Subject: Welding robot arm for our hire cells

We rent out robot welding cells to fabricators, by the month. The hirers often have no robot experience, so torches get driven into fixtures and cells stand idle between jobs. We need a six-axis arm for MIG/MAG welding, complete with wire feeder, torch and lines, at 400 a year. Control cabinet, power source, water cooler and wire drum stand apart and are ours.

It must carry 6 kg, with the load's centre up to 100 mm ahead of the tool flange and 100 mm off its axis. It must reach 1.25 m from the base axis to the wrist centre. We want at least 130°/s on the three main axes and 300°/s on the wrist, with ±0.1 mm repeatability. It must weld right round a standing 100 mm pipe in one pass.

Our pedestals have four M16 threads on a 300 mm square. The cell roof is 1.7 m above them, and the parked arm must fit under it with everything on. The complete arm may weigh 200 kg. Tools fit ISO 9409-1-40-4-M6. The torch plugs into a Euro central socket and runs 1.2 mm wire at 350 A, 60% duty, water-cooled.

Expect spatter, grinding dust, 0 to 45 °C and two shifts a day. Main gears must be regreased on site. After a year unpowered the arm must still know its position. A knocked torch must stop the arm. A hirer must be able to change a bent torch neck in five minutes, and find the wire tip within 0.5 mm of where it was. ISO 10218-1 applies.

We can pay €9,500 per arm with its welding gear.

We assume you have the usual access for this trade: machining, presswork, foundries, plastics moulders, forges, tube and sheet shops, gear cutters, and catalogue suppliers of drives and electrical parts.

**Design reasoning**

**What the load asks of each axis**

The wrist comes first, because the load's lever is longest there in proportion to the drive. If the flange stands 100 mm from the J5 axis, the load's centre lies 200 mm ahead and 100 mm off, so its lever is 224 mm. That gives 6 × 9.81 × 0.224 = 13.2 N m, and the wrist's own 2 kg add about 1. J6 sees 6 × 9.81 × 0.1 = 5.9 N m.

For J2 and J3 the worst case is the arm stretched level. With a 7 kg feeder riding on the elbow I estimate 435 N m at J2 and 122 N m at J3, to be confirmed once the castings are weighed.

**Links, and a roof over them**

I set J2 160 mm forward of J1 and 450 mm up. The upper arm is 575 mm, and the wrist centre lies 645 mm out and 130 mm above the J3 axis. The reach is 160 + 575 + √(645² + 130²) = 1,393 mm. The arm is straight with J3 at 79° up.

The feeder sits on top of the elbow, so that the soft wire is pushed only through a short torch cable, 1,240 mm between its guards. From the floor it would have to follow the whole arm. Feeder and hinge end 478 mm above J3, which leaves 1,222 mm under the roof for shoulder height plus upper arm. I use 1,025.

A parallel linkage would keep the J3 drive off the elbow. It would save 8 kg × 9.81 × 0.575 = 45 N m of the 435 at J2, but it adds a link and bearings, and as it locks when flat it can't give J3 its 183° of travel. I keep the open chain and put the J3 drive in the elbow.

**Drives**

| Axis | Motor | Reduction | Rated N m | Asked N m |
|---|---|---|---|---|
| J1 | 1.5 kW | 118.8 | 430 | acceleration only |
| J2 | 1.5 kW | 145.6 | 555 | 435 |
| J3 | 750 W | 105 | 167 | 122 |
| J4 | 200 W | 76.5 | 34 | 14 |
| J5 | 100 W | 75 | 16 | 14 |
| J6 | 100 W | 50 | 7 | 5.9 |

J1 to J3 get cycloidal reducers, whose main bearings also carry the links. At J2 the motor gives 4.8 × 145.6 × 0.8 = 559 N m. The stretched arm has about 50 kg m² about J1, so 430 N m brings it to 150°/s in 0.3 s, before the motor's own inertia.

J1 must pass the cables. Its reducer is hollow, with a 44 mm bore through the sleeve, and the motor stands beside it on a 23 to 84 tooth spur pair. J4 is hollow too: its motor lies beside the axis and drives a strain-wave unit by belt, and the wrist cables run through a 24 mm bore.

For J6 the simple answer is a motor on the tilting wrist body. Ahead of the J5 axis its 96 mm would push the flange from 100 to about 136 mm. J5 would then carry about 17 N m against its 16. So both wrist motors lie in the forearm. One belt drives the J5 reducer. The other drives a shaft on the J5 axis, and a pair of mitre gears turns the motion into the nose. The controller must cancel the coupling between J5 and J6.

All six axis motors have a holding brake and an absolute encoder. J1 to J3 have hard stops: 22 mm alloy steel pins in polyurethane sleeves. At J2's peak of 1,500 N m, the pin on its 149 mm radius takes 10 kN. After a full-speed crash, pin and sleeve are to be renewed. The stretched arm brings about ½ × 50 × 2.62² = 172 J to J1's pin, and whether pin, sleeve and castings can stop it has still to be worked out.

**Where iron pays and where it costs**

Each kilogram at the elbow costs 5.6 N m at J2, and each kilogram in the base costs no torque. So the base is grey iron, and turret and upper arm are ductile iron for stiffness. Elbow housing, forearm and wrist body are A356 aluminium.

At 400 a year these are sand castings. Die-casting tools would weigh heavily on each arm, and weldments would need jigs, stress relief and the same machining. Sand asks for draft, 2 to 4 mm of stock on machined faces, and cores that can be held and cleaned out. The two pilot bores that share an axis at J2, at J3 and at J4 are finished in one setting.

The upper arm is a hollow beam on one side of the robot. A fork would need a second bearing at each end, which the reducers make unnecessary. Its 6 mm side walls alone hold J2's peak torque at about 25 MPa. Scoops over both hubs give access to the screws, and let the harness run inside the beam.

The connector plate, the motor plates and the bracket for the welding lines are laser-cut, since shape changes then cost no tooling. Shafts, flanges and insulators are turned.

**A torch that will be hit**

A hollow wrist that swallows the torch cable looks tidy, but a 24.5 mm cable would need larger bores through J4 and J6. The price rules that out, so the cable hangs outside in an S.

At 60% duty, 350 A heats like 350 × √0.6 = 271 A. Two water-cooled cables, each good for 250 A, share it. In the neck two 4 × 0.75 mm copper tubes carry both current and water. At 350 A they lose at most 350² × 0.18 mΩ = 22 W, which the water takes away.

A bought shock sensor between flange and torch opens the stop circuit. Behind it a laminate disc and bushed screws insulate the arm, and a second laminate bush insulates the torch in its clamp.

The neck's strength is in a separate, dead brass tube, 20 × 1 mm. Its section modulus is 270 mm³, so at 320 MPa and a 195 mm lever it yields at about 440 N. A union nut holds the neck, and a dowel 9.5 mm off the axis clocks it. The dowel's 0.01 mm of play each way moves the contact tip, 106 mm off the axis, by 0.11 mm.

**Lines, assembly and service**

The motor harness enters at the rear of the base, rises through J1, loops past J2, runs up the upper arm, loops past J3 and goes through J4. It is clamped on both sides of the joints. Outside the castings it runs in conduit. The welding lines hang separately, from a bracket under the J2 motor to the feeder's plate.

Assembly runs from the base up: J1 gear into the turret, turret onto the base, J2 drive, upper arm, the elbow as a unit, forearm, wrist, belts, harness, covers and last the welding gear. Belts are tensioned by sliding slotted motor plates. Notches at each axis take a zero gauge. J1 to J3 and the mitre gears have grease plugs on the outside. The encoders' 8.5 Ah backup cell changes from outside the connector plate.

**Check against the brief**

- Load: the static torques stay within the ratings above, with J5 and J6 the tightest. J2 and J3 rest on estimated masses, to be confirmed.
- Reach: met, 1,393 mm.
- Speed: met, 150, 160 and 170°/s on the main axes, 340, 340 and 520°/s on the wrist. J2's motor then turns at 3,883 rpm and those of J4 to J6 at up to 4,400, above their rated 3,000 but below their limits of 4,500 and 5,000.
- Repeatability: to be tested.
- Pipe: J6 has 400° of travel for a 360° weld, so the travel is enough while J4 stands within 40° of zero. The torch cable's clearance with the wrist bent down, and its life, are to be tested.
- Mass: my budget is 160 kg. The pieces with cables add up to about 172, still under 200, to be weighed.
- Roof: met, 1,503 mm with upper arm upright and forearm level.
- Pedestal, tool flange, Euro socket and wire: met, with four 18 mm holes on a 300 mm square for the M16 screws, four M6 threads on a 40 mm circle, a Euro central socket, and rolls and tip for 1.2 mm wire.
- 350 A at 60%: met for the torch cables, two of 250 A for 271 A, and for the sockets, of 400 and 500 A. The 70 mm² supply cable's rating inside its conduit at 45 °C must be worked out. Neck temperature is to be tested.
- Spatter, dust and temperature: to be tested.
- Regreasing on site: met for J1 to J3. Two-shift life is to be tested.
- A year unpowered: holds if the six encoders together draw under 8,500 mAh / 8,760 h = 0.97 mA. To be tested.
- Knock stop: provided by the sensor, to be tested with the cabinet.
- Neck change: the clocking keeps within 0.5 mm. Neck-to-neck accuracy and the five minutes are to be tested.
- ISO 10218-1: to be assessed with the cabinet. J4 to J6 have only software limits, and so has J3 upward, where the feeder's clamp would strike before the hard stop.
- Price: not costed. The outside torch cable, sand castings, belts and catalogue drives serve it, but quotes have to be added up against the €9,500 before release.

The outside lines are the price of this layout. At 109° up the feeder's clamp would meet the J2 drive, so J3's travel ends at 100° up, in the controller, as its hard stop lies beyond. That isn't enough if the controller fails, so J3 needs a second stop pin that catches before 109°, which isn't in the model yet. When the arm leans back, the controller also keeps the feeder off the J1 motor. With the torch handle toward the forearm, J5 would meet it at 115°, so the controller lets J5 past 100° only once J6 has turned the torch 90° aside. If J6 turned 360° either way on top of J4's 180°, the torch cable would be wound one and a half turns and bend very tightly at the handle. So J6 turns 200° either way, and the controller holds the sum of J4 and J6 within 200° too.

Two bends are not yet mastered: the torch cable's at the handle, and that of the supply conduit, which gets tighter than it should as J3 folds up. A kinked power cable can lose its water and burn. Before release both bend limits have to be measured on the arm and set in the controller, with J6 keeping its 360° for the pipe. The model doesn't have them, nor the limits on the sum of J4 and J6 and on the feeder over the J1 motor. The angles for the feeder have still to be worked out.

design.py (build123d, millimetres) builds the pieces and their assembly, and ends with product, the parts list, where each made piece names the folder of its shop programs. Its other words: bodies: what moves as one, the first standing still; joins: how the copies of a body hold; joints: a tree, each at 0 in the pose drawn; couples: gears, screws, belts and cables; springs: their two ends; cables: drawn only; order: each copy with the way it comes from, and how far; show: about six seconds of the product at work; stands: false if it is held, hung or bolted down; mounted: what a wall, door or bench holds; yearly: how many are made in a year; spec: the ratings, loads, sizes and flows of such a product; drives: what moves each axis; tools: tool points with their payload; harnesses: wires and cables with their ends, holds and runs, cut to length. Part 1 of 6:

FILE: design.py
"""Each link has a frame of its own: x forward, y to the robot's left, z up, the origin on its joint."""
import math
from bisect import bisect
from functools import cache
from itertools import accumulate
from typing import NamedTuple

from build123d import *


WAYS = {"+X": (1, 0, 0), "-X": (-1, 0, 0), "+Y": (0, 1, 0), "-Y": (0, -1, 0), "+Z": (0, 0, 1), "-Z": (0, 0, -1)}


def on(way, at=(0, 0, 0)):
    """The plane through a point that looks along an axis."""
    return Plane(at, x_dir=(0, 1, 0) if way[1] == "X" else (1, 0, 0), z_dir=WAYS[way])


def polar(radius, degrees):
    return radius * math.cos(math.radians(degrees)), radius * math.sin(math.radians(degrees))


def circle_of(way, at, d, count, first=0):
    """Points on a bolt circle: a number of them evenly spaced, or one at each angle of a list."""
    angles = [first + 360 * k / count for k in range(count)] if isinstance(count, int) else count
    return [tuple(on(way, at).from_local_coords(polar(d / 2, a))) for a in angles]


def belt_centres(pitch, length, small, large):
    """Centre distance of two pulleys under a stock belt."""
    free = length - pitch * (small + large) / 2
    return (free + math.sqrt(free**2 - 2 * (pitch * (large - small) / math.pi) ** 2)) / 4


class Screws(NamedTuple):
    """A screw pattern. The spots lie on the tapped face, and the heads stand grip above it, toward way."""
    way: str
    spots: list
    size: int
    grip: float
    length: int
    through: float = 0  # the wall, where it is tapped right through
    fine: float = 0  # the pitch, if not coarse

    @property
    def pitch(self):
        return self.fine or PITCH[self.size]

    @property
    def thread(self):
        return self.through or math.ceil(self.length - self.grip + 1.5 * self.pitch)

    @property
    def drilled(self):
        return self.thread + (0 if self.through else 2 * self.pitch)

    def places(self, link=Location(), rise=None):
        return [link * on(self.way, p).location * Pos(0, 0, self.grip if rise is None else rise) for p in self.spots]


class Seat(NamedTuple):
    """A machined bore, from its mouth inward; lead is the chamfer at the mouth."""
    way: str
    at: tuple
    d: float
    depth: float
    lead: float = 0.5

    @property
    def mouth(self):
        return on(self.way, self.at).location

    @property
    def floor(self):
        return self.mouth * Pos(0, 0, -self.depth)


class Dowels(NamedTuple):
    """Dowel pins. The spots lie on the joint; half of each pin is pressed in below it, and half stands out toward way."""
    way: str
    spots: list

    def places(self, link=Location(), mate=False):
        """The mouths of the holes, in the piece that holds the pins or in its mate."""
        return [link * on(self.way, p).location * Rot(180 * mate, 0, 0) for p in self.spots]


class Notch(NamedTuple):
    """A zero mark, milled into the face that looks toward way, from its round end outward.
    A gauge drops into the notches of two links when their axis stands at zero."""
    way: str
    at: tuple
    out: str
    depth: float
    reach: float

    @property
    def plane(self):
        return Plane(self.at, x_dir=WAYS[self.out], z_dir=WAYS[self.way])


class Block(NamedTuple):
    """A two-screw pipe clamp to DIN 3015-1, on the face that looks toward way. Its screws lie along its x, and its bore along its y."""
    way: str
    at: tuple
    turn: float
    bore: float
    through: float = 0

    @property
    def place(self):
        return on(self.way, self.at).location * Rot(0, 0, self.turn)

    @property
    def eye(self):
        return self.place * Pos(0, 0, BLOCKS[self.bore][1] / 2)

    @property
    def screws(self):
        _, _, pitch, grip, length = BLOCKS[self.bore]
        return Screws(self.way, circle_of(self.way, self.at, pitch, 2, self.turn), 6, grip, length, self.through)


class Tube(NamedTuple):
    """A tube of the torch's neck: where it starts in the torch, and how far short of the neck's tip it ends."""
    d: float
    wall: float
    start: float
    short: float


class Servo(NamedTuple):
    """An AC servo motor with holding brake and absolute encoder."""
    flange: int
    plate: int
    pilot: int
    lip: float
    circle: int
    screw: int
    shaft: int
    reach: int
    stack: int
    cap: int
    length: int


class Pulley(NamedTuple):
    """An HTD pulley: teeth from z = 0, then the hub, which guides the belt."""
    pitch: int
    teeth: int
    bore: int
    width: int
    hub: int
    screw: int
    hollow: float = 0  # the radius of a recess under the teeth

    @property
    def tip(self):
        return self.pitch * self.teeth / math.pi / 2 - HTD[self.pitch][0]

    @property
    def rim(self):
        return math.ceil(self.tip + 2.5)


# ---- Standards
PITCH = {3: 0.5, 4: 0.7, 5: 0.8, 6: 1, 8: 1.25, 10: 1.5}
CLEARANCE = {3: 3.4, 4: 4.5, 5: 5.5, 6: 6.6, 8: 9, 10: 11}
CAP_HEAD = {3: (5.5, 2.5), 4: (7, 3), 5: (8.5, 4), 6: (10, 5), 8: (13, 6), 10: (16, 8)}  # ISO 4762: across, key
KEY = {8: (2, 0.8), 14: (5, 2), 19: (6, 2.5), 22: (8, 3), 38: (6, 1.5)}  # DIN 6885 by shaft, a low key on the hollow one: width, height above the shaft
HTD = {3: (0.38, 1.25, 1, 15, 0.3), 5: (0.57, 2.2, 1.6, 8, 0.5)}  # by pitch: pitch line above the tips; depth, root radius, flank angle and tip radius of a groove
BEARINGS = {"688": (8, 16, 5), "6805": (25, 37, 7), "6808": (40, 52, 7), "6812": (60, 78, 10)}
LOCK_WASHER, BOND_WASHER = (5.3, 10, 0.6), (4.3, 8, 0.5)  # DIN 6798 M5 and M4: bore, outside, thickness
PIN, PIN_LONG, PIN_PLAY, PIN_HOLE, PIN_SLOT = 3, 10, 0.02, 6, 1  # ISO 2338 dowels of the torch, their play in the mate, the depth of a blind hole, and their travel in a slot
FIT = 0.02  # a side, off every spigot
GROUND = 0.005  # a side, off the h6 spigots of motors and main reducers
PRESS, SMALL_PRESS = 0.005, 0.002  # a side, on bearing journals, and on those of 8 mm
EASE = 0.02  # across, on H7 pilot bores and on seats in which a bearing slides
END_ROOM = 0.5  # behind the input bearings of J1 and J4, which float in their seats as the reducers locate their shafts
STOCK = 3  # on cast faces that are machined
DRAFT = 1.5
NOTCH = 5  # width of the zero marks

# ---- What holds the cables
ARM_BUNDLE, SHOULDER_BUNDLE, WRIST_BUNDLE, TORCH_BUNDLE, DRESS_BUNDLE, GAS_HOSE, SENSOR_CABLE, PLUG_END = 13, 10, 9, 24.5, 32, 8, 4.2, 260
CONDUIT, ARM_CONDUIT, MOTOR_CONDUIT, ENCODER_CONDUIT = 48, 23, 10, 7.5  # outsides of the corrugated conduits
BLOCKS, BLOCK_WIDE = {ARM_CONDUIT: (59, 42, 40, 30, 40), DRESS_BUNDLE: (71, 58, 52, 42, 50), CONDUIT: (86, 66, 66, 52, 60)}, 30  # DIN 3015-1 by bore: length, height; pitch, grip and length of the screws

# ---- Axes and pose
SHOULDER = (160, 0, 450)  # height
UPPER_ARM = 575
OFFSET = 130
FOREARM = 645
HAND = 100
Q2, Q3, Q4, Q5, Q6 = 3.5, 21, 30, 54, 22
BASE = Rot(0, 0, 180)
ARM = BASE * Pos(SHOULDER) * Rot(0, Q2, 0)
ELBOW = ARM * Pos(0, 0, UPPER_ARM) * Rot(0, Q3, 0)
FORE = ELBOW * Pos(FOREARM, 0, OFFSET) * Rot(Q4, 0, 0)
WRIST = FORE * Rot(0, Q5, 0)
TOOL = WRIST * Pos(HAND, 0, 0) * Rot(Q6, 0, 0)
SX, _, SZ = SHOULDER

# ---- Base and J1
FOOT, FOOT_HIGH, ANCHORS, ANCHOR_HOLE, JACKS = 340, 20, 300, 18, 246
DECK_UNDER, DECK, COLLAR = 113, 135, 180
BOX_REAR, BOX_HALF, BOX_HIGH = -240, 140, 146
PANEL = 5
ANCHOR_SPOTS = [(x * ANCHORS / 2, y * ANCHORS / 2, FOOT_HIGH) for x in (-1, 1) for y in (-1, 1)]
JACK_HOLES = Screws("+Z", [(x * JACKS / 2, y * ANCHORS / 2, FOOT_HIGH + STOCK) for x in (-1, 1) for y in (-1, 1)], 10, 0, 20, FOOT_HIGH + STOCK)
J1_PLACE = Pos(0, 0, DECK)
J1_OUTPUT_SEAT = Seat("+Z", (0, 0, DECK + 4), 150 + EASE, 4)
J1_OUTPUT_SCREWS = Screws("-Z", circle_of("-Z", (0, 0, DECK), 125, 9), 10, DECK - DECK_UNDER, 40)
SLEEVE_SEAT = Seat("-Z", (0, 0, DECK_UNDER), 54, DECK - DECK_UNDER + 1)
SLEEVE_SCREWS = Screws("-Z", circle_of("-Z", SLEEVE_SEAT.at, 66, 4, 45), 5, 5, 14)
SLEEVE_GROOVE = 15  # its O-ring shuts the grease off from the base
# Grease goes in on top of the turret, down through the reducer into a sump under its carrier, and out by a drain in the base's side
SUMP, SUMP_RING = Seat("+Z", (0, 0, DECK), 100, 4, 0), 104
SUMP_RING_SEAT = Seat("+Z", SUMP.at, SUMP_RING + 4, 1.5, 0)
DRAIN_X, DRAIN_FLAT, DRAIN_LEVEL, DRAIN_STEP, DRAIN_WAY = -10, 131, 123, 112, 88
DRAIN_PLUG = Screws("+Y", [(DRAIN_X, DRAIN_FLAT, DRAIN_LEVEL)], 10, 0, 8, fine=1)
DRAIN_WELL = Seat("+Z", (DRAIN_X, 42, DECK - SUMP.depth), 12, 13, 0)
BASE_CLIP_SCREWS = Screws("-Z", [(-98, y, 42) for y in (-34, 34)], 6, 2, 12)
PANEL_SCREWS = Screws("-X", [(BOX_REAR, y, z) for y in (-115, 0, 115) for z in (10, BOX_HIGH - 10)], 5, PANEL, 14)
POWER_SOCKET, SIGNAL_SOCKET = (BOX_REAR - PANEL, 48, 39), (BOX_REAR - PANEL, 78, 107)  # with room between them for the locking levers
CELL_PLACE, CELL_STEM, CELL = on("-X", (BOX_REAR - PANEL, 0, 102)).location, 32, (26.2, 50)  # the backup cell, size C, is changed from outside
POWER_PITCH, SIGNAL_PITCH, SOCKET_ROWS = 130, 70, 32  # Han 24 B and Han 6 B bulkhead housings
SOCKET_SCREWS = Screws("-X", [(x, y + i * pitch / 2, z + k * SOCKET_ROWS / 2) for (x, y, z), pitch in ((POWER_SOCKET, POWER_PITCH), (SIGNAL_SOCKET, SIGNAL_PITCH))
                              for i in (-1, 1) for k in (-1, 1)], 4, 5, 10, PANEL)
BOARD, BOARD_HOLES, BOARD_LIFT = (88, 76, 1.6), (78, 66), 8
BOARD_PLACE = on("+X", (BOX_REAR + BOARD_LIFT, -74, 63)).location
BOARD_SPOTS = [(i * BOARD_HOLES[0] / 2, k * BOARD_HOLES[1] / 2) for i in (-1, 1) for k in (-1, 1)]
BOARD_POSTS = Screws("+X", [tuple((BOARD_PLACE * Pos(*p, -BOARD_LIFT)).position) for p in BOARD_SPOTS], 3, 0, 5, PANEL)
BOARD_SCREWS = Screws("+X", [tuple((BOARD_PLACE * Pos(*p)).position) for p in BOARD_SPOTS], 3, BOARD[2], 6)
EARTH_SCREW = Screws("+X", [(BOX_REAR, 108, 73)], 5, LOCK_WASHER[2], 6, PANEL)
BASE_BONDS = Screws("-Z", circle_of("-Z", SLEEVE_SEAT.at, 140, [180, 140, 100, 60]), 4, BOND_WASHER[2], 8)
TURRET_UNDER, TURRET_TOP = DECK + 48, 262
MODULE, WHEEL_TEETH, PINION_TEETH, BACKLASH = 2, 84, 23, 0.1
GEAR_LEVEL, WHEEL_WIDE, PINION_WIDE = 207, 16, 18
J1_MOTOR_X = -MODULE * (WHEEL_TEETH + PINION_TEETH) / 2
J1_CASE_SEAT = Seat("-Z", (0, 0, TURRET_UNDER), 182 + EASE, 16, 1)
J1_CASE_SCREWS = Screws("-Z", circle_of("-Z", J1_CASE_SEAT.at, 206, 8, 22.5), 8, 18, 30)
J1_BEARING_SEAT = Seat("-Z", (0, 0, 228), 78 + EASE, 11 + END_ROOM)
J1_SEAL_SEAT = Seat("-Z", (0, 0, 239 + END_ROOM), 68, 9 - END_ROOM)
SLEEVE_WAY = Seat("-Z", (0, 0, 248), 54, 20, 0)
J1_MOTOR_SEAT = Seat("+Z", (J1_MOTOR_X, 0, TURRET_TOP), 110.08, 7)  # only milled: the backlash of the spur gears takes up its play
WHEEL_SCREWS = Screws("+Z", circle_of("+Z", (0, 0, GEAR_LEVEL), 82, 6), 5, 10, 16)
PINION_PLACE = Pos(J1_MOTOR_X, 0, GEAR_LEVEL - 1) * Rot(0, 0, 180)
PINION_SET = Screws("+X", [(19, 0, 30)], 6, 0, 8, 9)
# A cast tee shuts the mouth of the sleeve, on which it has a lip seal, and leads the harness out by a gland on each side
TEE_PLACE, TEE_STEM, TEE_ARM, TEE_HALF, TEE_LEVEL, TEE_FOOT = Pos(0, 0, TURRET_TOP), 66, 44, 42, 54, 12
PAD_EDGE, TEE_RELIEF = -4, 5  # forward of the milled pad the tee stands clear of the cast boss
TEE_SCREWS = Screws("+Z", [(-18, y, TURRET_TOP) for y in (-54, 54)], 6, TEE_FOOT, 20)
TEE_SEAL_SEAT = Seat("-Z", (0, 0, TEE_RELIEF), 58, 5)
TEE_GLANDS = [Screws(way, [(0, side * TEE_HALF, TEE_LEVEL)], 32, 0, 10, 24, 1.5) for way, side in (("-Y", -1), ("+Y", 1))]
J1_PLUGS = Screws("+Z", [(-32, y, TURRET_TOP) for y in (-76, 76)], 10, 0, 8, fine=1)  # M10 x 1 grease ports
STOP_PIN, STOP_DEEP, BUFFER, BUFFER_LONG = 22, 30, 45, 30  # end stops: a steel pin pressed into the casting, in a polyurethane sleeve
J1_STOP, STOP_LUG = Seat("-Z", (215, 0, TURRET_UNDER), STOP_PIN, STOP_DEEP), 22
J1_MARKS = Notch("+Z", (0, -116, COLLAR), "-Y", 4, 18), Notch("-Z", (0, -123, TURRET_UNDER), "-Y", 4, 11)

# ---- Motors
SERVO_130 = Servo(130, 12, 110, 6, 145, 8, 22, 55, 122, 104, 168)
SERVO_80 = Servo(80, 8, 70, 6, 90, 6, 19, 35, 130, 72, 172)
SERVO_60 = Servo(60, 6, 50, 3, 70, 4, 14, 30, 56, 58, 112)
SERVO_40 = Servo(40, 5, 30, 2.5, 46, 3, 8, 25, 70, 38, 96)
J1_MOTOR_SCREWS = Screws("+Z", circle_of("+Z", J1_MOTOR_SEAT.at, SERVO_130.circle, 4, 45), 8, SERVO_130.plate, 25)
J1_REAR_SCREWS = J1_MOTOR_SCREWS._replace(spots=J1_MOTOR_SCREWS.spots[1:3])

# ---- Turret and J2. Rows of a loft: place along it, two limits across, two along the pull, fullness
NECK_ROWS = [(222, 22, 112, -62, 66, 2.6), (255, 36, 134, -62, 86, 2.8), (295, 42, 170, -54, 100, 3), (345, 44, 214, -31, 102, 3.2),
             (385, 50, 244, -30, 78, 3.6), (420, 58, 260, -29, 44, 4), (450, 62, 262, -26, 28, 4)]
NECK_ROOM = [(262, 58, 122, -40, 60, 2.6), (295, 54, 156, -42, 86, 3), (345, 56, 198, -20, 86, 3), (395, 95, 215, -14, 62, 2.6)]
CHEEK, CHEEK_FACE, CHEEK_RIM = 110, 35, 5
J2_CASE_SEAT = Seat("-Y", (SX, -32, SZ), 154 + EASE, 22, 1)
J2_CASE_SCREWS = Screws("-Y", circle_of("-Y", J2_CASE_SEAT.at, 168, 16, 11.25), 8, 20, 30)
J2_MOTOR_SEAT = Seat("+Y", (SX, 100, SZ), 110 + EASE, 22)
J2_MOTOR_SCREWS = Screws("+Y", circle_of("+Y", J2_MOTOR_SEAT.at, SERVO_130.circle, 4, 45), 8, SERVO_130.plate, 25)
J2_GEAR_SCREW = Screws("-Y", [(SX, J2_MOTOR_SEAT.at[1] - SERVO_130.reach, SZ)], 6, 67, 80)
J2_PLUGS = Screws("+Y", circle_of("+Y", J2_MOTOR_SEAT.at, 146, 2, 90), 10, 0, 8, fine=1)
STOP_FACE = -66
J2_STOP = Seat("-Y", *circle_of("-Y", (SX, STOP_FACE, SZ), 298, [237.5]), STOP_PIN, STOP_DEEP)
J1_GREASE_WAY, GREASE_WAY, CORE_HOLE, CORE_LEVEL = 34, 96, 40, 314  # depths of the J1 and J2 grease ports; the holes through which the neck is cored
HORN = (70, 122, 348)
DRESS_SHEET, DRESS_UP, DRESS_HALF, DRESS_OUT = 6, 48, 40, 134
HORN_SCREWS = Screws("+Y", [(HORN[0] + x, HORN[1], 330) for x in (-16, 16)], 8, DRESS_SHEET, 16)
DRESS_LEVEL, DRESS_TURN, HOSE_TURN = 296, 42, 56  # conduit and gas hose leave the bracket forward and to the left
HANGER_BLOCK = Block("-Z", (HORN[0], 188, DRESS_LEVEL), -90 - DRESS_TURN, CONDUIT, DRESS_SHEET)  # under the J2 motor
HOSE_CLIP_SCREW = Screws("-Z", [(HORN[0] - 26, 244, DRESS_LEVEL)], 6, 2, 8, DRESS_SHEET)

# ---- Upper arm
ARM_FACE, ARM_PARTING, OUTPUT_FACE, ARM_WALL = -70, -84, -74, 6
J2_HUB, J3_HUB, GATE_PAD = 106, 84, -107
BEAM_ROWS = [(0, -99, 99, -34, 13, (7, 4)), (70, -98, 98, -60, 14, (7, 4)), (170, -96, 96, -70, 14, (7, 4.5)), (340, -91, 91, -64, 14, (7, 4.5)),
             (480, -84, 84, -40, 14, (7, 4)), (UPPER_ARM, -78, 78, -16, 13, (7, 4))]
SCOOPS = [(0, 84, 172, 44), (UPPER_ARM, 68, 424, 44)]  # place and radius at the hub and at the mouth
J2_PLACE = on("+Y", (0, OUTPUT_FACE, 0)).location
J2_OUTPUT_SEAT = Seat("+Y", (0, ARM_FACE + 1, 0), 130 + EASE, 5)
J3_OUTPUT_SEAT = Seat("+Y", (0, ARM_FACE + 1, UPPER_ARM), 100 + EASE, 5)
FACE_RING = 58  # the O-rings between the carriers and the arm, inside the screws
FACE_RING_SEATS = [Seat("+Y", (0, OUTPUT_FACE, z), FACE_RING + 4, 1.5, 0) for z in (0, UPPER_ARM)]
J2_DISH = Seat("-Y", (0, -96, 0), 128, 6, 0)
J3_DISH = Seat("-Y", (0, -94, UPPER_ARM), 100, 6, 0)
J2_OUTPUT_SCREWS = Screws("-Y", circle_of("-Y", (0, OUTPUT_FACE, 0), 102, 12, 15), 10, 16, 30)
J3_OUTPUT_SCREWS = Screws("-Y", circle_of("-Y", (0, OUTPUT_FACE, UPPER_ARM), 78, 8, 22.5), 8, 14, 25)
ARM_PLUGS = Screws("-Y", [(0, -90, 0), (0, -88, UPPER_ARM)], 10, 0, 8, 13, 1)
ARM_BLOCKS = [Block("-Y", (0, y, z), 0, ARM_CONDUIT) for y, z in ((-106, 175), (-98, 420))]
ARM_CLIP_SCREWS = ARM_BLOCKS[0].screws._replace(spots=[p for block in ARM_BLOCKS for p in block.screws.spots])
ARM_BOND = Screws("-Y", [(-34, -106, 112)], 4, BOND_WASHER[2], 8)
ARM_BLANKS = Screws("+Y", [(32, ARM_FACE + 1, 368), (-54, ARM_FACE + 1, 234)], 8, 0, 12)
J2_MARKS = Notch("-Y", (SX, J2_CASE_SEAT.at[1], SZ + 101), "+Z", 4, 11), Notch("+Y", (0, J2_CASE_SEAT.at[1] - 2, 95), "+Z", 4, 14)

# ---- Elbow housing, J3 and J4
ELBOW_REAR, ELBOW_FRONT, ELBOW_TOP, COVER_REAR = 56, 195, 226, -48
REAR_RELIEF = 84  # below this the rear face is cast back, as the cutter must pass the J3 boss
# The barrel draws in to a round nose, which ends on the diameter of the forearm's root
ELBOW_ROWS = [(ELBOW_REAR - STOCK, 80, 221, -111, 65, 3.4), (88, 70, 222, -111, 65, 3.3), (120, 62, 222, -107, 66, 3), (150, 59, 219, -94, 68, 2.5),
              (176, 61, 208, -77, 67, 2.15), (ELBOW_FRONT + STOCK, 66, 194, -64, 64, 2)]
ELBOW_ROOM = [(ELBOW_REAR + 12, 86, 213, -104, 58, 3.3), (94, 76, 214, -104, 58, 3.3), (120, 69, 214, -100, 58, 3), (152, 67, 209, -84, 59, 2.5)]
# The throat, from the J3 boss up into the barrel; its rows run up a line that leans forward
THROAT_LEAN, THROAT_ROWS = 45, [(44, -28, 46, -33, 38, 3), (72, -18, 42, -34, 42, 3), (96, -13, 41, -36, 46, 3), (130, -20, 39, -40, 50, 2.6)]
THROAT_ROOM = [(78, -10, 34, -27, 35, 3), (96, -6, 34, -29, 39, 3), (136, -12, 30, -33, 43, 2.6)]
# The domed lobe over the nose, in which the harness turns from its gland; its rows run rearward
LOBE_ROWS = [(-ELBOW_FRONT - STOCK, 188, 204, -28, 5, 2.2), (-194, 179, 213, -39, 10, 2.3), (-187, 171, 220, -48, 15, 2.4), (-175, 164, 224, -55, 20, 2.6),
             (-150, 160, 225, -58, 26, 2.8), (-104, 160, 220, -54, 30, 2.8)]
LOBE_ROOM = [(-184, 196, 210, -30, 5, 2.2), (-174, 193, 216, -38, 12, 2.4), (-156, 191, 217, -42, 17, 2.6), (-122, 186, 212, -42, 20, 2.6)]
REAR_COVER_ROWS = [(COVER_REAR, 84, 214, -107, 61, 3.4), (5, 82, 219, -109, 63, 3.4), (ELBOW_REAR + 2, 80, 221, -111, 65, 3.4)]
J3_BOSS, J3_STEP, J3_WAIST, J3_COLLAR, J3_RIM, J3_FACE = 79, 8, 69, 64, 62, 176  # radii of the flange, of the neck behind its step and of the motor's collar; places along the axis
LUG_AT, LUG, LUG_SPAN = (-84, 46), 19, (-4, 26)  # the lifting lug behind the barrel
LUG_EYE = Seat("+Y", (LUG_AT[0], LUG_SPAN[1], LUG_AT[1]), 12, LUG_SPAN[1] - LUG_SPAN[0], 0)
J3_CASE_SEAT = Seat("-Y", (0, -40, 0), 124 + EASE, 20, 1)
J3_CASE_SCREWS = Screws("-Y", circle_of("-Y", J3_CASE_SEAT.at, 136, 16, 11.25), 6, 16, 30)
J3_MOTOR_SEAT = Seat("+Y", (0, J3_RIM, 0), 70, 20)
J3_MOTOR_SCREWS = Screws("+Y", circle_of("+Y", J3_MOTOR_SEAT.at, SERVO_80.circle, 4, 45), 6, SERVO_80.plate, 18)
J3_GEAR_SCREW = Screws("-Y", [(0, J3_MOTOR_SEAT.at[1] - SERVO_80.reach, 0)], 5, 59, 70)
J3_PLUG = Screws("+Y", [(0, J3_MOTOR_SEAT.at[1], 49)], 10, 0, 8, fine=1)
CUFF_PLACE = Pos(-190, 132, -141) * Rot(0, 104, 0) * Rot(-22, 0, 0)
CUFF_LONG, CUFF_SEAT, CUFF_BAND, CUFF_WIDE = 150, 40, 138, 56  # along the cuff from its mouth: its end, where the conduit ends, and the band that grips it; its outside
J3_STOP = Seat("-Y", *circle_of("-Y", (0, STOP_FACE, 0), 276, [46.5]), STOP_PIN, STOP_DEEP)
J3_MARKS = Notch("+Y", (-73, J3_CASE_SEAT.at[1] - 2, UPPER_ARM), "-X", 4, 14), Notch("-Y", (-73, J3_CASE_SEAT.at[1], 0), "-X", 10, 6)
GLAND = Screws("-Y", [(126, STOP_FACE, 178)], 32, 0, 10, 22, 1.5)  # M32 x 1.5 cable gland
J4_CASE_SEAT = Seat("+X", (ELBOW_FRONT, 0, OFFSET), 110 + EASE, 23)
J4_PLACE = J4_CASE_SEAT.floor
J4_X = ELBOW_FRONT - J4_CASE_SEAT.depth
J4_CASE_SCREWS = Screws("+X", circle_of("+X", (J4_X, 0, OFFSET), 100, 8, 22.5), 4, 16, 25)
J4_SHAFT_SCREWS = Screws("-X", circle_of("-X", (J4_X - 22, 0, OFFSET), 51, 6), 3, 5, 10)
J4_BEARING_SEAT = Seat("-X", (ELBOW_REAR, 0, OFFSET), 52 + EASE, 8 + END_ROOM)
J4_SHAFT_WAY = Seat("-X", (ELBOW_REAR + J4_BEARING_SEAT.depth, 0, OFFSET), 48, 6, 0)
HARNESS_WAY = Seat("-X", (ELBOW_REAR, -6, 185), 36, 14, 1)
J4_SMALL, J4_LARGE, J4_BELT = Pulley(5, 24, 14, 11, 8, 4), Pulley(5, 36, 38, 11, 8, 4), 290
J4_SPAN, J4_LEAN, J4_BELT_X = belt_centres(5, J4_BELT, 24, 36), 14, 30
PLATE, J4_SHEET, J4_POST, TONGUE = 3, 4, 35, (7, -16, 22)
J4_MOTOR_AT = (ELBOW_REAR - J4_POST - J4_SHEET, polar(J4_SPAN, J4_LEAN)[0], OFFSET + polar(J4_SPAN, J4_LEAN)[1])
J4_PLATE_PLACE = on("+X", (J4_MOTOR_AT[0], 0, OFFSET)).location
J4_MOTOR_SCREWS = Screws("-X", circle_of("-X", J4_MOTOR_AT, SERVO_60.circle, 4, 45), 4, SERVO_60.plate, 10, J4_SHEET)
J4_POSTS = Screws("-X", [(ELBOW_REAR, y, z) for y, z in ((42, 187), (70, 191), (52, 103))], 5, 0, 7)
J4_PLATE_SCREWS = Screws("-X", [(ELBOW_REAR - J4_POST, y, z) for _, y, z in J4_POSTS.spots], 5, J4_SHEET, 10)
COVER_POSTS = Screws("-X", [(ELBOW_REAR, y, z) for y, z in ((-34, 160), (24, 194), (28, 101))], 5, 0, 7)
COVER_POST = 90
REAR_COVER_SCREWS = Screws("-X", [(ELBOW_REAR - COVER_POST, y, z) for _, y, z in COVER_POSTS.spots], 5, 8, 16)
MOTOR_WAY = Seat("-X", (COVER_REAR, *J4_MOTOR_AT[1:]), 62, 16, 0)
GROMMET_WAY = Seat("-X", (COVER_REAR, -26, 134), 26, 5, 0)  # passes the plugs of the J3 motor
ELBOW_BOND = Screws("-X", [(ELBOW_REAR, -45, 128)], 4, BOND_WASHER[2], 8)

# ---- Forearm and wrist
ROOT, ROOT_FLANGE, NECK = J4_X + 44 - FOREARM, 124, 88
GUSSET, GUSSET_LONG = 6, 56
SEAT_PATH, SEAT_CUTTER = 80, 60  # the seats of the root screws are milled between the gussets
SIDE, HIGH, TAIL, GAP, COVER_TOP, COVER_WALL = 46, 45, -325, 34, 78, 4
SLOPE_FROM, SLOPE = -302, 23
HUB_PLACE = on("+X", (ROOT - 12, 0, 0)).location
J4_OUTPUT_SCREWS = Screws("+X", circle_of("+X", (ROOT - 12, 0, 0), 74, 8), 4, 7, 14)
ROOT_SEAT = Seat("-X", (ROOT, 0, 0), 60, 12)
ROOT_SCREWS = Screws("+X", circle_of("+X", (ROOT, 0, 0), 110, 8, 22.5), 5, 10, 20)
J4_MARKS = Notch("+X", (ELBOW_FRONT, 0, OFFSET + 62), "+Z", 4, 26), Notch("-X", (ROOT - 19, 0, 59), "+Z", 6, 6)
J5_SEAT = Seat("-Y", (0, -SIDE, 0), 62, SIDE - GAP + 1)
CAP_SEAT = Seat("+Y", (0, SIDE, 0), 56, SIDE - GAP + 1)
J5_CASE_SCREWS = Screws("-Y", circle_of("-Y", J5_SEAT.at, 70, [a + b for a in (0, 180) for b in (-22.5, 22.5)]), 3, 6, 12)
J5_FLANGE_SCREWS = Screws("-Y", circle_of("-Y", J5_SEAT.at, 70, [a + b for a in (90, 270) for b in (-22.5, 22.5)]), 3, 9.5, 16)
CAP_SCREWS = Screws("+Y", circle_of("+Y", CAP_SEAT.at, 66, 6), 3, 4, 10)
WRIST_SMALL, WRIST_LARGE, J5_BELT, J6_BELT = Pulley(3, 24, 8, 10, 6, 3), Pulley(3, 36, 8, 10, 6, 3, 11.5), 375, 501
J5_SPAN, J6_SPAN, BELT_Y, BELT_WIDE = belt_centres(3, J5_BELT, 24, 36), belt_centres(3, J6_BELT, 24, 24), 56, 9
PLATE_SPOTS = [(x, z) for x in (-13, 13) for z in (-35, 35)]
J5_PLATE_SCREWS = Screws("-Y", [(x - J5_SPAN, -SIDE, z) for x, z in PLATE_SPOTS], 4, PLATE, 10)
J6_PLATE_SCREWS = Screws("+Y", [(x - J6_SPAN, SIDE, z) for x, z in PLATE_SPOTS], 4, PLATE, 10)
J5_MOTOR_SCREWS = Screws("+Y", circle_of("+Y", (-J5_SPAN, -SIDE, 0), SERVO_40.circle, 4, 45), 3, SERVO_40.plate, 8, PLATE)
J6_MOTOR_SCREWS = Screws("-Y", circle_of("-Y", (-J6_SPAN, SIDE, 0), SERVO_40.circle, 4, 45), 3, SERVO_40.plate, 8, PLATE)
COVER_SPOTS = [(x, z) for x in (-52, -178, -284) for z in (-37.5, 37.5)]
LEFT_COVER_SCREWS = Screws("+Y", [(x, SIDE, z) for x, z in COVER_SPOTS], 4, 23, 30)
RIGHT_COVER_SCREWS = Screws("-Y", [(x, -SIDE, z) for x, z in COVER_SPOTS], 4, 23, 30)
FORE_CLIP_SCREW = Screws("+Y", [(-308, -9, 16)], 6, 2, 12)
FORE_BOND = Screws("+Y", [(-260, SIDE, 35.5)], 4, BOND_WASHER[2], 8)
BARREL, BARREL_SIDE, NOSE, NOSE_FACE = 40, 31, 34, 76  # the sides are milled on along the nose, which so clears the cast fork by 3
J5_OUTPUT_SEAT = Seat("-Y", (0, -BARREL_SIDE, 0), 44, 2)
GEAR_ROOM = Seat("+Y", (0, BARREL_SIDE, 0), 38, 52)
J5_OUTPUT_SCREWS = Screws("+Y", circle_of("+Y", (0, 2 - BARREL_SIDE, 0), 27, 6), 5, 8, 16)
TRUNNION_SCREWS = Screws("+Y", circle_of("+Y", GEAR_ROOM.at, 46, 4, 45), 3, 4, 10)
J6_SEAT = Seat("+X", (NOSE_FACE, 0, 0), 48, 20)
CARTRIDGE_SEAT = Seat("+X", (NOSE_FACE - 20, 0, 0), 30, 45)
J6_CASE_SCREWS = Screws("+X", circle_of("+X", J6_SEAT.at, 58, 6, 30), 4, 7.5, 16)
MITRE_TEETH, MITRE_BACK = 25, 24  # module 1
WRIST_PLUG = Screws("-X", [(3 - BARREL, 0, 0)], 10, 0, 8, fine=1)  # grease port of the mitre gears
J5_MARKS = Notch("+Y", (0, SIDE, HIGH), "+Z", SIDE - GAP + 1, 4), Notch("+Y", (0, BARREL_SIDE, BARREL - 4), "+Z", 8, 7)
J6_MARKS = Notch("+X", (NOSE_FACE, 1 - BARREL_SIDE, 0), "-Y", 6, 5), Notch("+X", (0, -24.5, 0), "-Y", 5, 4)
# The tool face is ISO 9409-1-40-4-M6
FLANGE_SCREWS = Screws("+X", circle_of("+X", (-10, 0, 0), 38, [a + b for a in (90, 180, 270) for b in (-15, 15)]), 4, 5.5, 12)
DOWEL = (20, 6)
TOOL_SPIGOT = 49.98  # 50 h8

# ---- Sensor and torch
DISC, SPACER, SENSOR, PLUNGER, BRACKET = 12, 26, 32, 16, 10
BUSH_SEAT, SCREW_BUSH = 7, (6.2, 8, 12.5, 2)  # the flange screws clamp spacer and disc through insulating bushes: bore, shank, collar and its height
DISC_SCREWS = Screws("+X", circle_of("+X", (0, 0, 0), 40, 4, 45), 6, DISC + BUSH_SEAT + SCREW_BUSH[3], 30, 10)
SENSOR_SCREWS = Screws("+X", circle_of("+X", (DISC + SPACER, 0, 0), 48, 4, 15), 4, 14, 25)
BRACKET_X = DISC + SPACER + SENSOR + PLUNGER
TORCH_OFF, LEG_OFF, LEG, BRACKET_LONG, BRACKET_WIDE = 136, 100, 100, 140, 40
CLAMP_X, CLAMP_LONG, CLAMP_BORE, CLAMP_EARS, CLAMP_SLIT = 148, 38, 38, 32.5, 3
BRACKET_SCREWS = Screws("+X", circle_of("+X", (BRACKET_X, 0, 0), 26, 4, 45), 5, BRACKET, 18)
CLAMP_SCREWS = Screws("+Z", [(CLAMP_X + CLAMP_LONG / 2, y, -LEG_OFF) for y in (-12, 12)], 5, BRACKET, 18)
PINCH_SCREWS = Screws("-Y", [(CLAMP_X + x, 1.5, -TORCH_OFF - 25) for x in (10, 28)], 5, 11, 20)
HANDLE_X = 42
# Along the torch from the top of its handle: the body's rear face, its shoulder, the clamp, the floor of the neck's socket, the body's end, the neck's collar
BODY_REAR, BODY_SHOULDER, CLAMP_Z, SOCKET_FLOOR, BODY_END, NECK_COLLAR = 76, 94, CLAMP_X - HANDLE_X, 137, 157, 161
NECK_STRAIGHT, NECK_RADIUS, NECK_BEND, NECK_END = 191, 100, 45, 48  # a bend wide enough for the bent core to pass
FOOT_FLOOR, FOOT_END, FERRULE, HEAD_LONG, HEAD_NOSE, CREEP = 154, 174, 22, 22, 5, 2  # the foot's socket, its potting, the head, and the insulation at each end of the outer tube
# The dead outer tube of hard-drawn brass carries the neck: it is potted in the foot and bonded to the head in a laminate bush, and is never brazed.
# In its sleeve three copper tubes lie side by side, across the plane of the bend: one for liner and gas between two that carry
# the current and take the water to the head and back. They have 3.3 of play each way in that plane, and need 2.9 to be swung in
NECK_TUBE, NECK_SLEEVE = Tube(20, 1, FOOT_FLOOR + CREEP, HEAD_LONG + CREEP), Tube(18, 0.5, FOOT_END + 10, HEAD_LONG + CREEP)
CURRENT_TUBE, LINER_TUBE = Tube(4, 0.75, FOOT_FLOOR - 6, HEAD_LONG - 4), Tube(6, 0.5, FOOT_FLOOR - 6, 12)
WATER_GAP, WATER_PORT = 5.6, 8.5  # from the axis: the current tubes, and the ports of the socket
# Dowels clock every joint from the tool flange to the neck
DISC_PIN, SENSOR_PIN = Dowels("-X", [(DISC, -DOWEL[0], 0)]), Dowels("+X", [(DISC + SPACER, DOWEL[0] - 2, 0)])
BRACKET_PINS = Dowels("+X", circle_of("+X", (BRACKET_X, 0, 0), 28, 2, 90))
CLAMP_PINS = Dowels("+Z", [(CLAMP_X + x, 0, -LEG_OFF) for x in (6, CLAMP_LONG - 6)])
BUSH_PIN, BODY_PIN, NECK_PIN = Dowels("-Z", [(0, 22.5, CLAMP_Z)]), Dowels("+Z", [(*polar(21, -45), BODY_SHOULDER)]), Dowels("+Z", [(0, 9.5, SOCKET_FLOOR)])
NECK_SLOT = Plane(NECK_PIN.spots[0], WAYS["+Y"], WAYS["-Z"])  # the socket centres the neck, so its dowel only stops the turn, in a radial slot

# ---- Wire feeder
RISER, SHELF = 8, 8
SHELF_Z = ELBOW_TOP + RISER
SHELF_SCREWS = Screws("+Z", [(x, y, ELBOW_TOP) for x in (80, 106) for y in (-18, 34)], 6, RISER + SHELF, 25, 15)
SHELF_REAR, SHELF_LIP, SHELF_BEND, SHELF_RADIUS = -378, 60, 55, 1.5 * SHELF
CASE_FRONT, CASE_LONG, CASE_WIDE, CASE_HIGH, CASE_Y, CASE_SHEET, CASE_ROUND = -2, 312, 228, 216, 54, 2, 20
FEET = 12
CASE_PLACE = Pos(CASE_FRONT - CASE_LONG / 2, CASE_Y, SHELF_Z + SHELF + FEET)
WIRE_Y, WIRE_Z = -72, 114  # the wire's line in the case
FOOT_SPOTS = [(x, y) for x in (-115, 115) for y in (-98, 98)]
FOOT_STUDS = Screws("+Z", [tuple((CASE_PLACE * Pos(x, y, -FEET)).position) for x, y in FOOT_SPOTS], 6, 0, 8, SHELF)
LIP_PLACE = Pos(SHELF_REAR, 0, SHELF_Z - SHELF_RADIUS) * Rot(0, -SHELF_BEND, 0) * Pos(0, 0, SHELF_RADIUS + SHELF)
LIP_BLOCK = Block("+Z", (-40, 122, 0), 90, DRESS_BUNDLE, SHELF)
# In the case's own frame
CASE_END, CASE_SIDE, TRAY_LIP = CASE_LONG / 2, CASE_WIDE / 2, 24
FOOT_SCREWS = Screws("+Z", [(x, y, 0) for x, y in FOOT_SPOTS], 6, CASE_SHEET, 8)
HINGE_AT, HINGE_HALF, HOOD_OPEN = (CASE_END + 3.5, -32, CASE_HIGH + 3.5), 38, 100  # the hood swings up about its front edge
WALL_LEAF_SCREWS = Screws("+X", [(CASE_END, HINGE_AT[1] + y, CASE_HIGH - 18) for y in (-24, 24)], 4, 2, 8)
HOOD_LEAF_SCREWS = Screws("+Z", [(CASE_END - 18, y, CASE_HIGH) for _, y, _ in WALL_LEAF_SCREWS.spots], 4, 2, 8)
LATCHES = [on("+Y", (-CASE_END, CASE_SIDE, z)).location for z in (116, 178)]
LATCH_PIVOT, LATCH_OPEN, LATCH_HOLES = on("+Y", (-2, 0, 6)).location, 16, [Pos(14, y) for y in (-11, 11)]
LATCH_STUD, LATCH_SLIDE, LATCH_STUDS = 3, 4, [latch * hole for latch in LATCHES for hole in LATCH_HOLES]  # flush studs, which clear the rear wall as the hood swings
LATCH_SLOTS = [(CASE_SIDE - 15.5, CASE_SIDE - 9, latch.position.Z - 6, latch.position.Z + 5.3) for latch in LATCHES]  # in the rear wall
EURO_AT = (CASE_END, WIRE_Y, WIRE_Z)  # Euro central socket
EURO_SCREWS = Screws("+X", circle_of("+X", EURO_AT, 60, 3, 90), 4, 5, 10)
EURO_STEM, EURO_NOSE = 10, 48  # its stem is locked in the outlet of the wire drive, so that the feed force does not load the wall
EURO_SET = Screws("+Z", [(54, 0, 28)], 5, 0, 10, 11)  # in the drive's frame
BRACE_FOOT, BRACE_HIGH = 60, 192  # the gussets that tie the front wall to the lips
FITTING = 12  # M12 x 1 stems of the panel fittings
STEMS = {"Current socket": (30, 28), "Control socket": (17, 16)}  # larger stems, and the size across the flats that keep them from turning
FRONT_PANEL = {"Inch button": (36, 198), "Gas button": (82, 198), "Blue coupling": (-88, 40), "Red coupling": (12, 50)}
REAR_PANEL = {"Red coupling": (90, 58), "Blue coupling": (66, 28), "Current socket": (26, 44), "Control socket": (54, 76), "Sensor socket": (84, 104),
              "Gas valve": (-30, 60), "Wire inlet": (WIRE_Y, WIRE_Z)}
DRIVE_X, ROLL_TEETH, FEED_TEETH, ROLL_SPREAD = 60, 30, 20, 22  # module 1
DRIVE_PLACE = on("-Y", (DRIVE_X, WIRE_Y + 14, WIRE_Z)).location
DRIVE_SCREWS = Screws("-Z", [(DRIVE_X + x, WIRE_Y + y, CASE_SHEET) for x in (-35, 35) for y in (36, 76)], 5, CASE_SHEET, 10)
FEED_AT = (0, -ROLL_TEETH / 2 - math.sqrt(((ROLL_TEETH + FEED_TEETH) / 2) ** 2 - ROLL_SPREAD**2))
ROLL_SPOTS = [(x * ROLL_SPREAD, y * ROLL_TEETH / 2) for y in (-1, 1) for x in (-1, 1)]
ROLL_SCREWS = Screws("+Z", [(x, y, 20.2) for x, y in ROLL_SPOTS], 6, 0, 10)
ARM_PIVOT, ARM_LIFT, SPRING_AT = (50, 16), 6, (14, 40, 8)  # of the front pressure arm
KNOB_THREADS = Screws("+Y", [(side * SPRING_AT[0], 60, SPRING_AT[2]) for side in (-1, 1)], 20, 0, 11, 12, 1.5)
SPRING_WIRE, SPRING_OUTER, SPRING_COILS, SPRING_FREE, SPRING_FITTED = 2, 14, 8, 40, 30  # 118 N, which pinches the wire with 150 N

# ---- Turned pieces: the outside, then the bore, as (radius, height) from the lower end up
J1_SLEEVE = ([(37.5, 0), (38, 0.5), (38, 5), (27 - FIT, 5), (27 - FIT, 22), (26, 23), (25 - FIT, 23), (25 - FIT, 166), (24, 169)],
             [(24, 0), (22, 2), (22, 168), (23, 169)])
CENTRE_WHEEL = ([(85.5, 0), (86, 0.5), (86, 15.5), (85.5, WHEEL_WIDE), (32.5, WHEEL_WIDE), (32.5, 22), (30 + PRESS, 22), (30 + PRESS, 31), (29.5, 31.5)],
                [(30.5, 0), (30, 0.5), (30, 4), (27, 4), (27, 31.5)])
J1_PINION = ([(24.5, 0), (25, 0.5), (25, 17.5), (24.5, PINION_WIDE), (19, PINION_WIDE), (19, 39.5), (18.5, 40)], [(11, 0), (11, 39.5), (11.5, 40)])
J4_SHAFT = ([(18.5, 0), (19 - FIT, 0.5), (19 - FIT, 32), (19.5, 32), (20 + PRESS, 33), (20 + PRESS, 41), (21.5, 41), (21.5, 122), (29, 122), (29, 127),
             (18 - FIT, 127), (18 - FIT, 128.5), (17.5, 129)], [(15.5, 0), (15, 0.5), (15, 129)])
# The J4 sleeve is a drawn tube with a turned spigot; its shoulder stands it square on the hub, clear of the shaft that turns round it
HUB_BORE, HUB_END, SLEEVE_REAR = 13, 16, -182
J4_HUB = ([(61, -7), (62, -6), (62, 12), (30 - FIT, 12), (30 - FIT, HUB_END - 0.5), (29.5, HUB_END)],
          [(43, -7), (42.5, -6.5), (42.5, 0), (HUB_BORE + 0.5, 0), (HUB_BORE, 0.5), (HUB_BORE, HUB_END)])
J4_SLEEVE = ([(14, SLEEVE_REAR), (14, 0), (HUB_BORE - FIT, 0), (HUB_BORE - FIT, HUB_END - 0.3), (HUB_BORE - 0.3, HUB_END)], [(12, SLEEVE_REAR), (12, HUB_END)])
SMALL_SEAT, CAP_BORE = (BEARINGS["688"][1] + EASE) / 2, (BEARINGS["6805"][1] + EASE) / 2
TRUNNION = ([(18.5, -7), (19 - FIT, -6.5), (19 - FIT, 0), (27, 0), (27, 4), (14, 4), (14, 13.2), (13.6, 14), (12.5 + PRESS, 14), (12.5 + PRESS, 22.5), (12, 23)],
            [(8.5, -7), (SMALL_SEAT, -6.5), (SMALL_SEAT, 17), (6.5, 17), (6.5, 19), (7, 19), (7, 22.5), (7.3, 23)])
# The J5 bearing floats in its cap, as the reducer locates the wrist; a lip seal lies between it and the gap of the fork
BEARING_CAP = ([(27.5, -7), (28 - FIT, -6.5), (28 - FIT, 0), (38, 0), (38, 4), (24, 4), (24, 7.5)], [(16, -7), (16, -6), (CAP_BORE, -6), (CAP_BORE, 7), (19, 7.5)])
# Two bearings in the flange carry the J5 input, one on each side of the belt's middle
INPUT_BEARINGS = (4.5, 14.5)
J5_INPUT_FLANGE = ([(25.7, 4.5), (26 - GROUND, 4.8), (26 - GROUND, 6), (39.5, 6), (39.5, 9.5), (11, 9.5), (11, 19.5)],
                   [(8.3, 4.5), (8 - PRESS, 4.8), (8 - PRESS, 9.5), (7, 9.5), (7, 14.5), (8 - PRESS, 14.5), (8 - PRESS, 19.2), (8.3, 19.5)])
CARTRIDGE = ([(14.5, 0), (15 - FIT, 0.5), (15 - FIT, 32), (23.5, 32), (23.5, 35.9)], [(8.5, 0), (SMALL_SEAT, 0.5), (SMALL_SEAT, 34), (6.5, 34), (6.5, 35.9)])
STOP = ([(STOP_PIN / 2 - 0.7, -STOP_DEEP), (STOP_PIN / 2 + FIT, 2 - STOP_DEEP), (STOP_PIN / 2 + FIT, BUFFER_LONG), (14.5, BUFFER_LONG), (14.5, BUFFER_LONG + 2.5), (14, BUFFER_LONG + 3)],
        [(3, -STOP_DEEP), (3, BUFFER_LONG + 3)])
CROSS_SHAFT = ([(3.5, 10), (3.99, 10.5), (3.99, 23), (4 + SMALL_PRESS, 24), (4 + SMALL_PRESS, 29), (5, 29), (5, 43), (4 + SMALL_PRESS, 43), (4 + SMALL_PRESS, 48), (3.99, 49), (3.99, 71.5), (3.5, 72)], [])
J6_SHAFT = ([(3.5, 10), (3.99, 10.5), (3.99, 23), (4 + SMALL_PRESS, 24), (4 + SMALL_PRESS, 29), (5, 29), (5, 53), (4 + SMALL_PRESS, 53), (4 + SMALL_PRESS, 58), (3.99, 59), (3.99, 70.5), (3.5, 71)], [])
FLAT, CROSS_FLATS, J6_FLATS = 3.5, ((9, 22),), ((9, 22), (60, 72))
J4_KEY, J5_KEY, CROSS_KEY = (38, 4, 16, 9), (8, 2, 6, 23), (8, 2, 14, 64)  # shaft, height, length, middle along the shaft
TOOL_FLANGE = ([(9.5, -12), (10 - FIT, -11.5), (10 - FIT, -10), (TOOL_SPIGOT / 2, -10), (TOOL_SPIGOT / 2, -0.5), (24.5, 0)], [(4, -12), (4, -6), (12.5, -6), (12.5, -0.5), (13, 0)])

# ---- Turned pieces of the torch
INSULATOR = ([(12, -4), (12.45, -3.5), (12.45, 0), (31, 0), (31, DISC - 1), (30, DISC)], [(4, -4), (4, DISC - 3), (10, DISC - 3), (10, DISC - 0.5), (10.5, DISC)])
SENSOR_SPACER = ([(9.5, -2.5), (10 - FIT, -2), (10 - FIT, 0), (29, 0), (29, SPACER)], [(4, -2.5), (4, 6), (12, 6), (12, SPACER - 0.5), (12.5, SPACER)])
# The handle is a shell that slides back along the cable and bares the nipples; the clamp grips the body through its insulating bush.
# A band draws the handle's slit collar onto a rubber guard, which grips the cable and limits its bend
GUARD, GUARD_OUT, HANDLE_COLLAR, HANDLE_BAND, HANDLE_SLIT = 35, 30, 40, 6, (3, 24)
HANDLE = ([(19, 0), (HANDLE_COLLAR / 2, 1), (HANDLE_COLLAR / 2, 12), (27, 26), (29, 50), (29, CLAMP_Z - 2), (28, CLAMP_Z)],
          [(18, 0), (GUARD / 2, 0.5), (GUARD / 2, 15), (23, 28), (26.1, 52), (26.1, CLAMP_Z - 0.5), (26.5, CLAMP_Z)])
TORCH_BUSH = ([(25.5, BODY_SHOULDER), (26, BODY_SHOULDER + 0.5), (26, CLAMP_Z), (CLAMP_BORE / 2 - FIT, CLAMP_Z), (CLAMP_BORE / 2 - FIT, 144), (17.8, 147)],
              [(16.5, BODY_SHOULDER), (16.03, BODY_SHOULDER + 0.5), (16.03, 147)])
HANDLE_SCREW = Screws("+X", [(26, 0, CLAMP_Z - 6)], 3, 3, 8)
HANDLE_TURNS = [Rot(0, 0, 30 + 120 * k) for k in range(3)]
NUT_THREAD, NECK_SOCKET, NECK_GROOVE, BRAZE = (32, 1.5), 26, SOCKET_FLOOR + 13, 0.05
TORCH_BODY = ([(24, BODY_REAR), (24.5, BODY_REAR + 0.5), (24.5, BODY_SHOULDER), (16, BODY_SHOULDER), (16, BODY_END - 1), (15, BODY_END)],
              [(4, BODY_REAR), (4, SOCKET_FLOOR), (NECK_SOCKET / 2, SOCKET_FLOOR), (NECK_SOCKET / 2, BODY_END - 1.5), (NECK_SOCKET / 2 + 0.6, BODY_END)])
# The torch cable's nipples: the current with the returning water; then the cold water, the gas, and the liner in the middle
CURRENT_PORT = Screws("-Z", [(16.5, 0, BODY_REAR)], 12, 0, 8, fine=1)
TORCH_PORTS = Screws("-Z", [(-16.5, 0, BODY_REAR), (0, -16.5, BODY_REAR), (0, 0, BODY_REAR)], 10, 0, 6, fine=1)
NIPPLE = 5
# The liner's collet lies under the middle nipple; its O-ring seals the bore behind the gas drilling, so that all gas goes to the nozzle
LINER, COLLET_REAR, COLLET_GROOVE, COLLET_RING = 4, BODY_REAR + TORCH_PORTS.length, 11, (5, 1.5)
# Drillings, by mouth, end and size: the water goes on to the neck, and the gas joins the liner
BODY_WAYS = [*(((18.5 * k, 0, BODY_REAR), (WATER_PORT * k, 0, 107), 3.5) for k in (-1, 1)), ((0, -18.5, BODY_REAR), (0, -3, 107), 3.5),
             *(((WATER_PORT * k, 0, SOCKET_FLOOR), (WATER_PORT * k, 0, 105), 3) for k in (-1, 1))]
FOOT_WAYS = [((WATER_PORT * k, 0, SOCKET_FLOOR), (WATER_GAP * k, 0, CURRENT_TUBE.start), 3) for k in (-1, 1)]
FOOT_SOCKETS, HEAD_SOCKETS = ([((WATER_GAP * k, 0, mouth), (WATER_GAP * k, 0, floor), CURRENT_TUBE.d + 2 * BRAZE) for k in (-1, 1)]
                              for mouth, floor in ((FOOT_FLOOR, CURRENT_TUBE.start - 1), (-HEAD_LONG, 3 - CURRENT_TUBE.short)))
PORT_RING = (3.5, 1.5)
PORT_SEATS = [Seat("-Z", mouth, PORT_RING[0] + 2 * PORT_RING[1], 1.15, 0) for mouth, _, _ in FOOT_WAYS]
LEAD_TURN, LEAD_GLAND = Rot(0, 0, 135), Screws("+X", [(29, 0, 58)], 8, 0, 3, 4, 1)  # the sensor's pair leaves the handle by this gland
LINER_HOLE, NECK_BORE = LINER_TUBE.d / 2 + BRAZE, NECK_TUBE.d / 2 + BRAZE
NECK_FOOT = ([(NECK_SOCKET / 2 - 0.4, SOCKET_FLOOR), (NECK_SOCKET / 2 - FIT, SOCKET_FLOOR + 1), (NECK_SOCKET / 2 - FIT, BODY_END + 1), (15, BODY_END + 1), (15, NECK_COLLAR),
              (NECK_SOCKET / 2, NECK_COLLAR), (NECK_SOCKET / 2, FOOT_END)],
             [(LINER_HOLE, SOCKET_FLOOR), (LINER_HOLE, FOOT_FLOOR), (FERRULE / 2, FOOT_FLOOR), (FERRULE / 2, FOOT_END - 0.5), (FERRULE / 2 + 0.5, FOOT_END)])
NECK_HEAD = ([(8.5, -HEAD_LONG), (9, 0.5 - HEAD_LONG), (9, -HEAD_NOSE), (7, -HEAD_NOSE), (7, 0)], [(LINER_HOLE, -HEAD_LONG), (LINER_HOLE, 0)])
HEAD_GROOVE = (10.6, -CURRENT_TUBE.short, 4 - CURRENT_TUBE.short)  # takes the water round the liner tube: across, from, to
NECK_INSULATOR = ([(11, -36), (12, -34), (12, -1), (11, 0)],
                  [(NECK_BORE + 0.4, -36), (NECK_BORE, -35.6), (NECK_BORE, -NECK_TUBE.short), (9 + BRAZE, -NECK_TUBE.short), (9 + BRAZE, -HEAD_NOSE), (7 + BRAZE, -HEAD_NOSE), (7 + BRAZE, 0)])
TIP_THREAD = Screws("+Z", [(0, 0, 0)], 10, 0, 7, fine=1)
# The nut draws the neck's foot onto the floor of the socket, which passes the current; its brass core sits in an insulating grip
NUT_BORE, NUT_END = NECK_SOCKET / 2 + 0.2, 170
NUT_CORE = ([(19, 148), (19, NECK_COLLAR + 2), (18.5, NECK_COLLAR + 3)], [(NUT_THREAD[0] / 2, 148), (NUT_THREAD[0] / 2, BODY_END + 1), (15.2, BODY_END + 1), (15.2, NECK_COLLAR), (NUT_BORE, NECK_COLLAR), (NUT_BORE, NECK_COLLAR + 3)])
NECK_NUT = ([(23, 145), (24, 146), (24, 158), (19, NUT_END)], [(19.5, 145), (18.97, 147), (18.97, NECK_COLLAR + 3), (NUT_BORE, NECK_COLLAR + 3), (NUT_BORE, NUT_END)])

# ---- Nets of the backup board
AXES, ENCODER_AMPS = range(1, 7), 0.1
SIGNAL_NETS = ["+5V", "GND", *(f"SD{axis}{pole}" for axis in AXES for pole in "PN")]


def encoder_nets(axis):
    return ["VENC", "GND", f"SD{axis}P", f"SD{axis}N", "VBAT", "SCREEN"]


# ======== Modelling helpers
def outline(points):
    """A sketch through (x, y) corners; a third number rounds that corner."""
    with BuildSketch(mode=Mode.PRIVATE) as sketch:
        Polygon(*[p[:2] for p in points], align=None)
        for x, y, radius in (p for p in points if len(p) == 3):
            fillet(sketch.vertices().sort_by_distance((x, y, 0))[0], radius)
    return sketch.sketch


def oblong(x0, x1, y0, y1, radius=0):
    return outline([(x, y, radius)[:3 if radius else 2] for x, y in ((x0, y0), (x1, y0), (x1, y1), (x0, y1))])
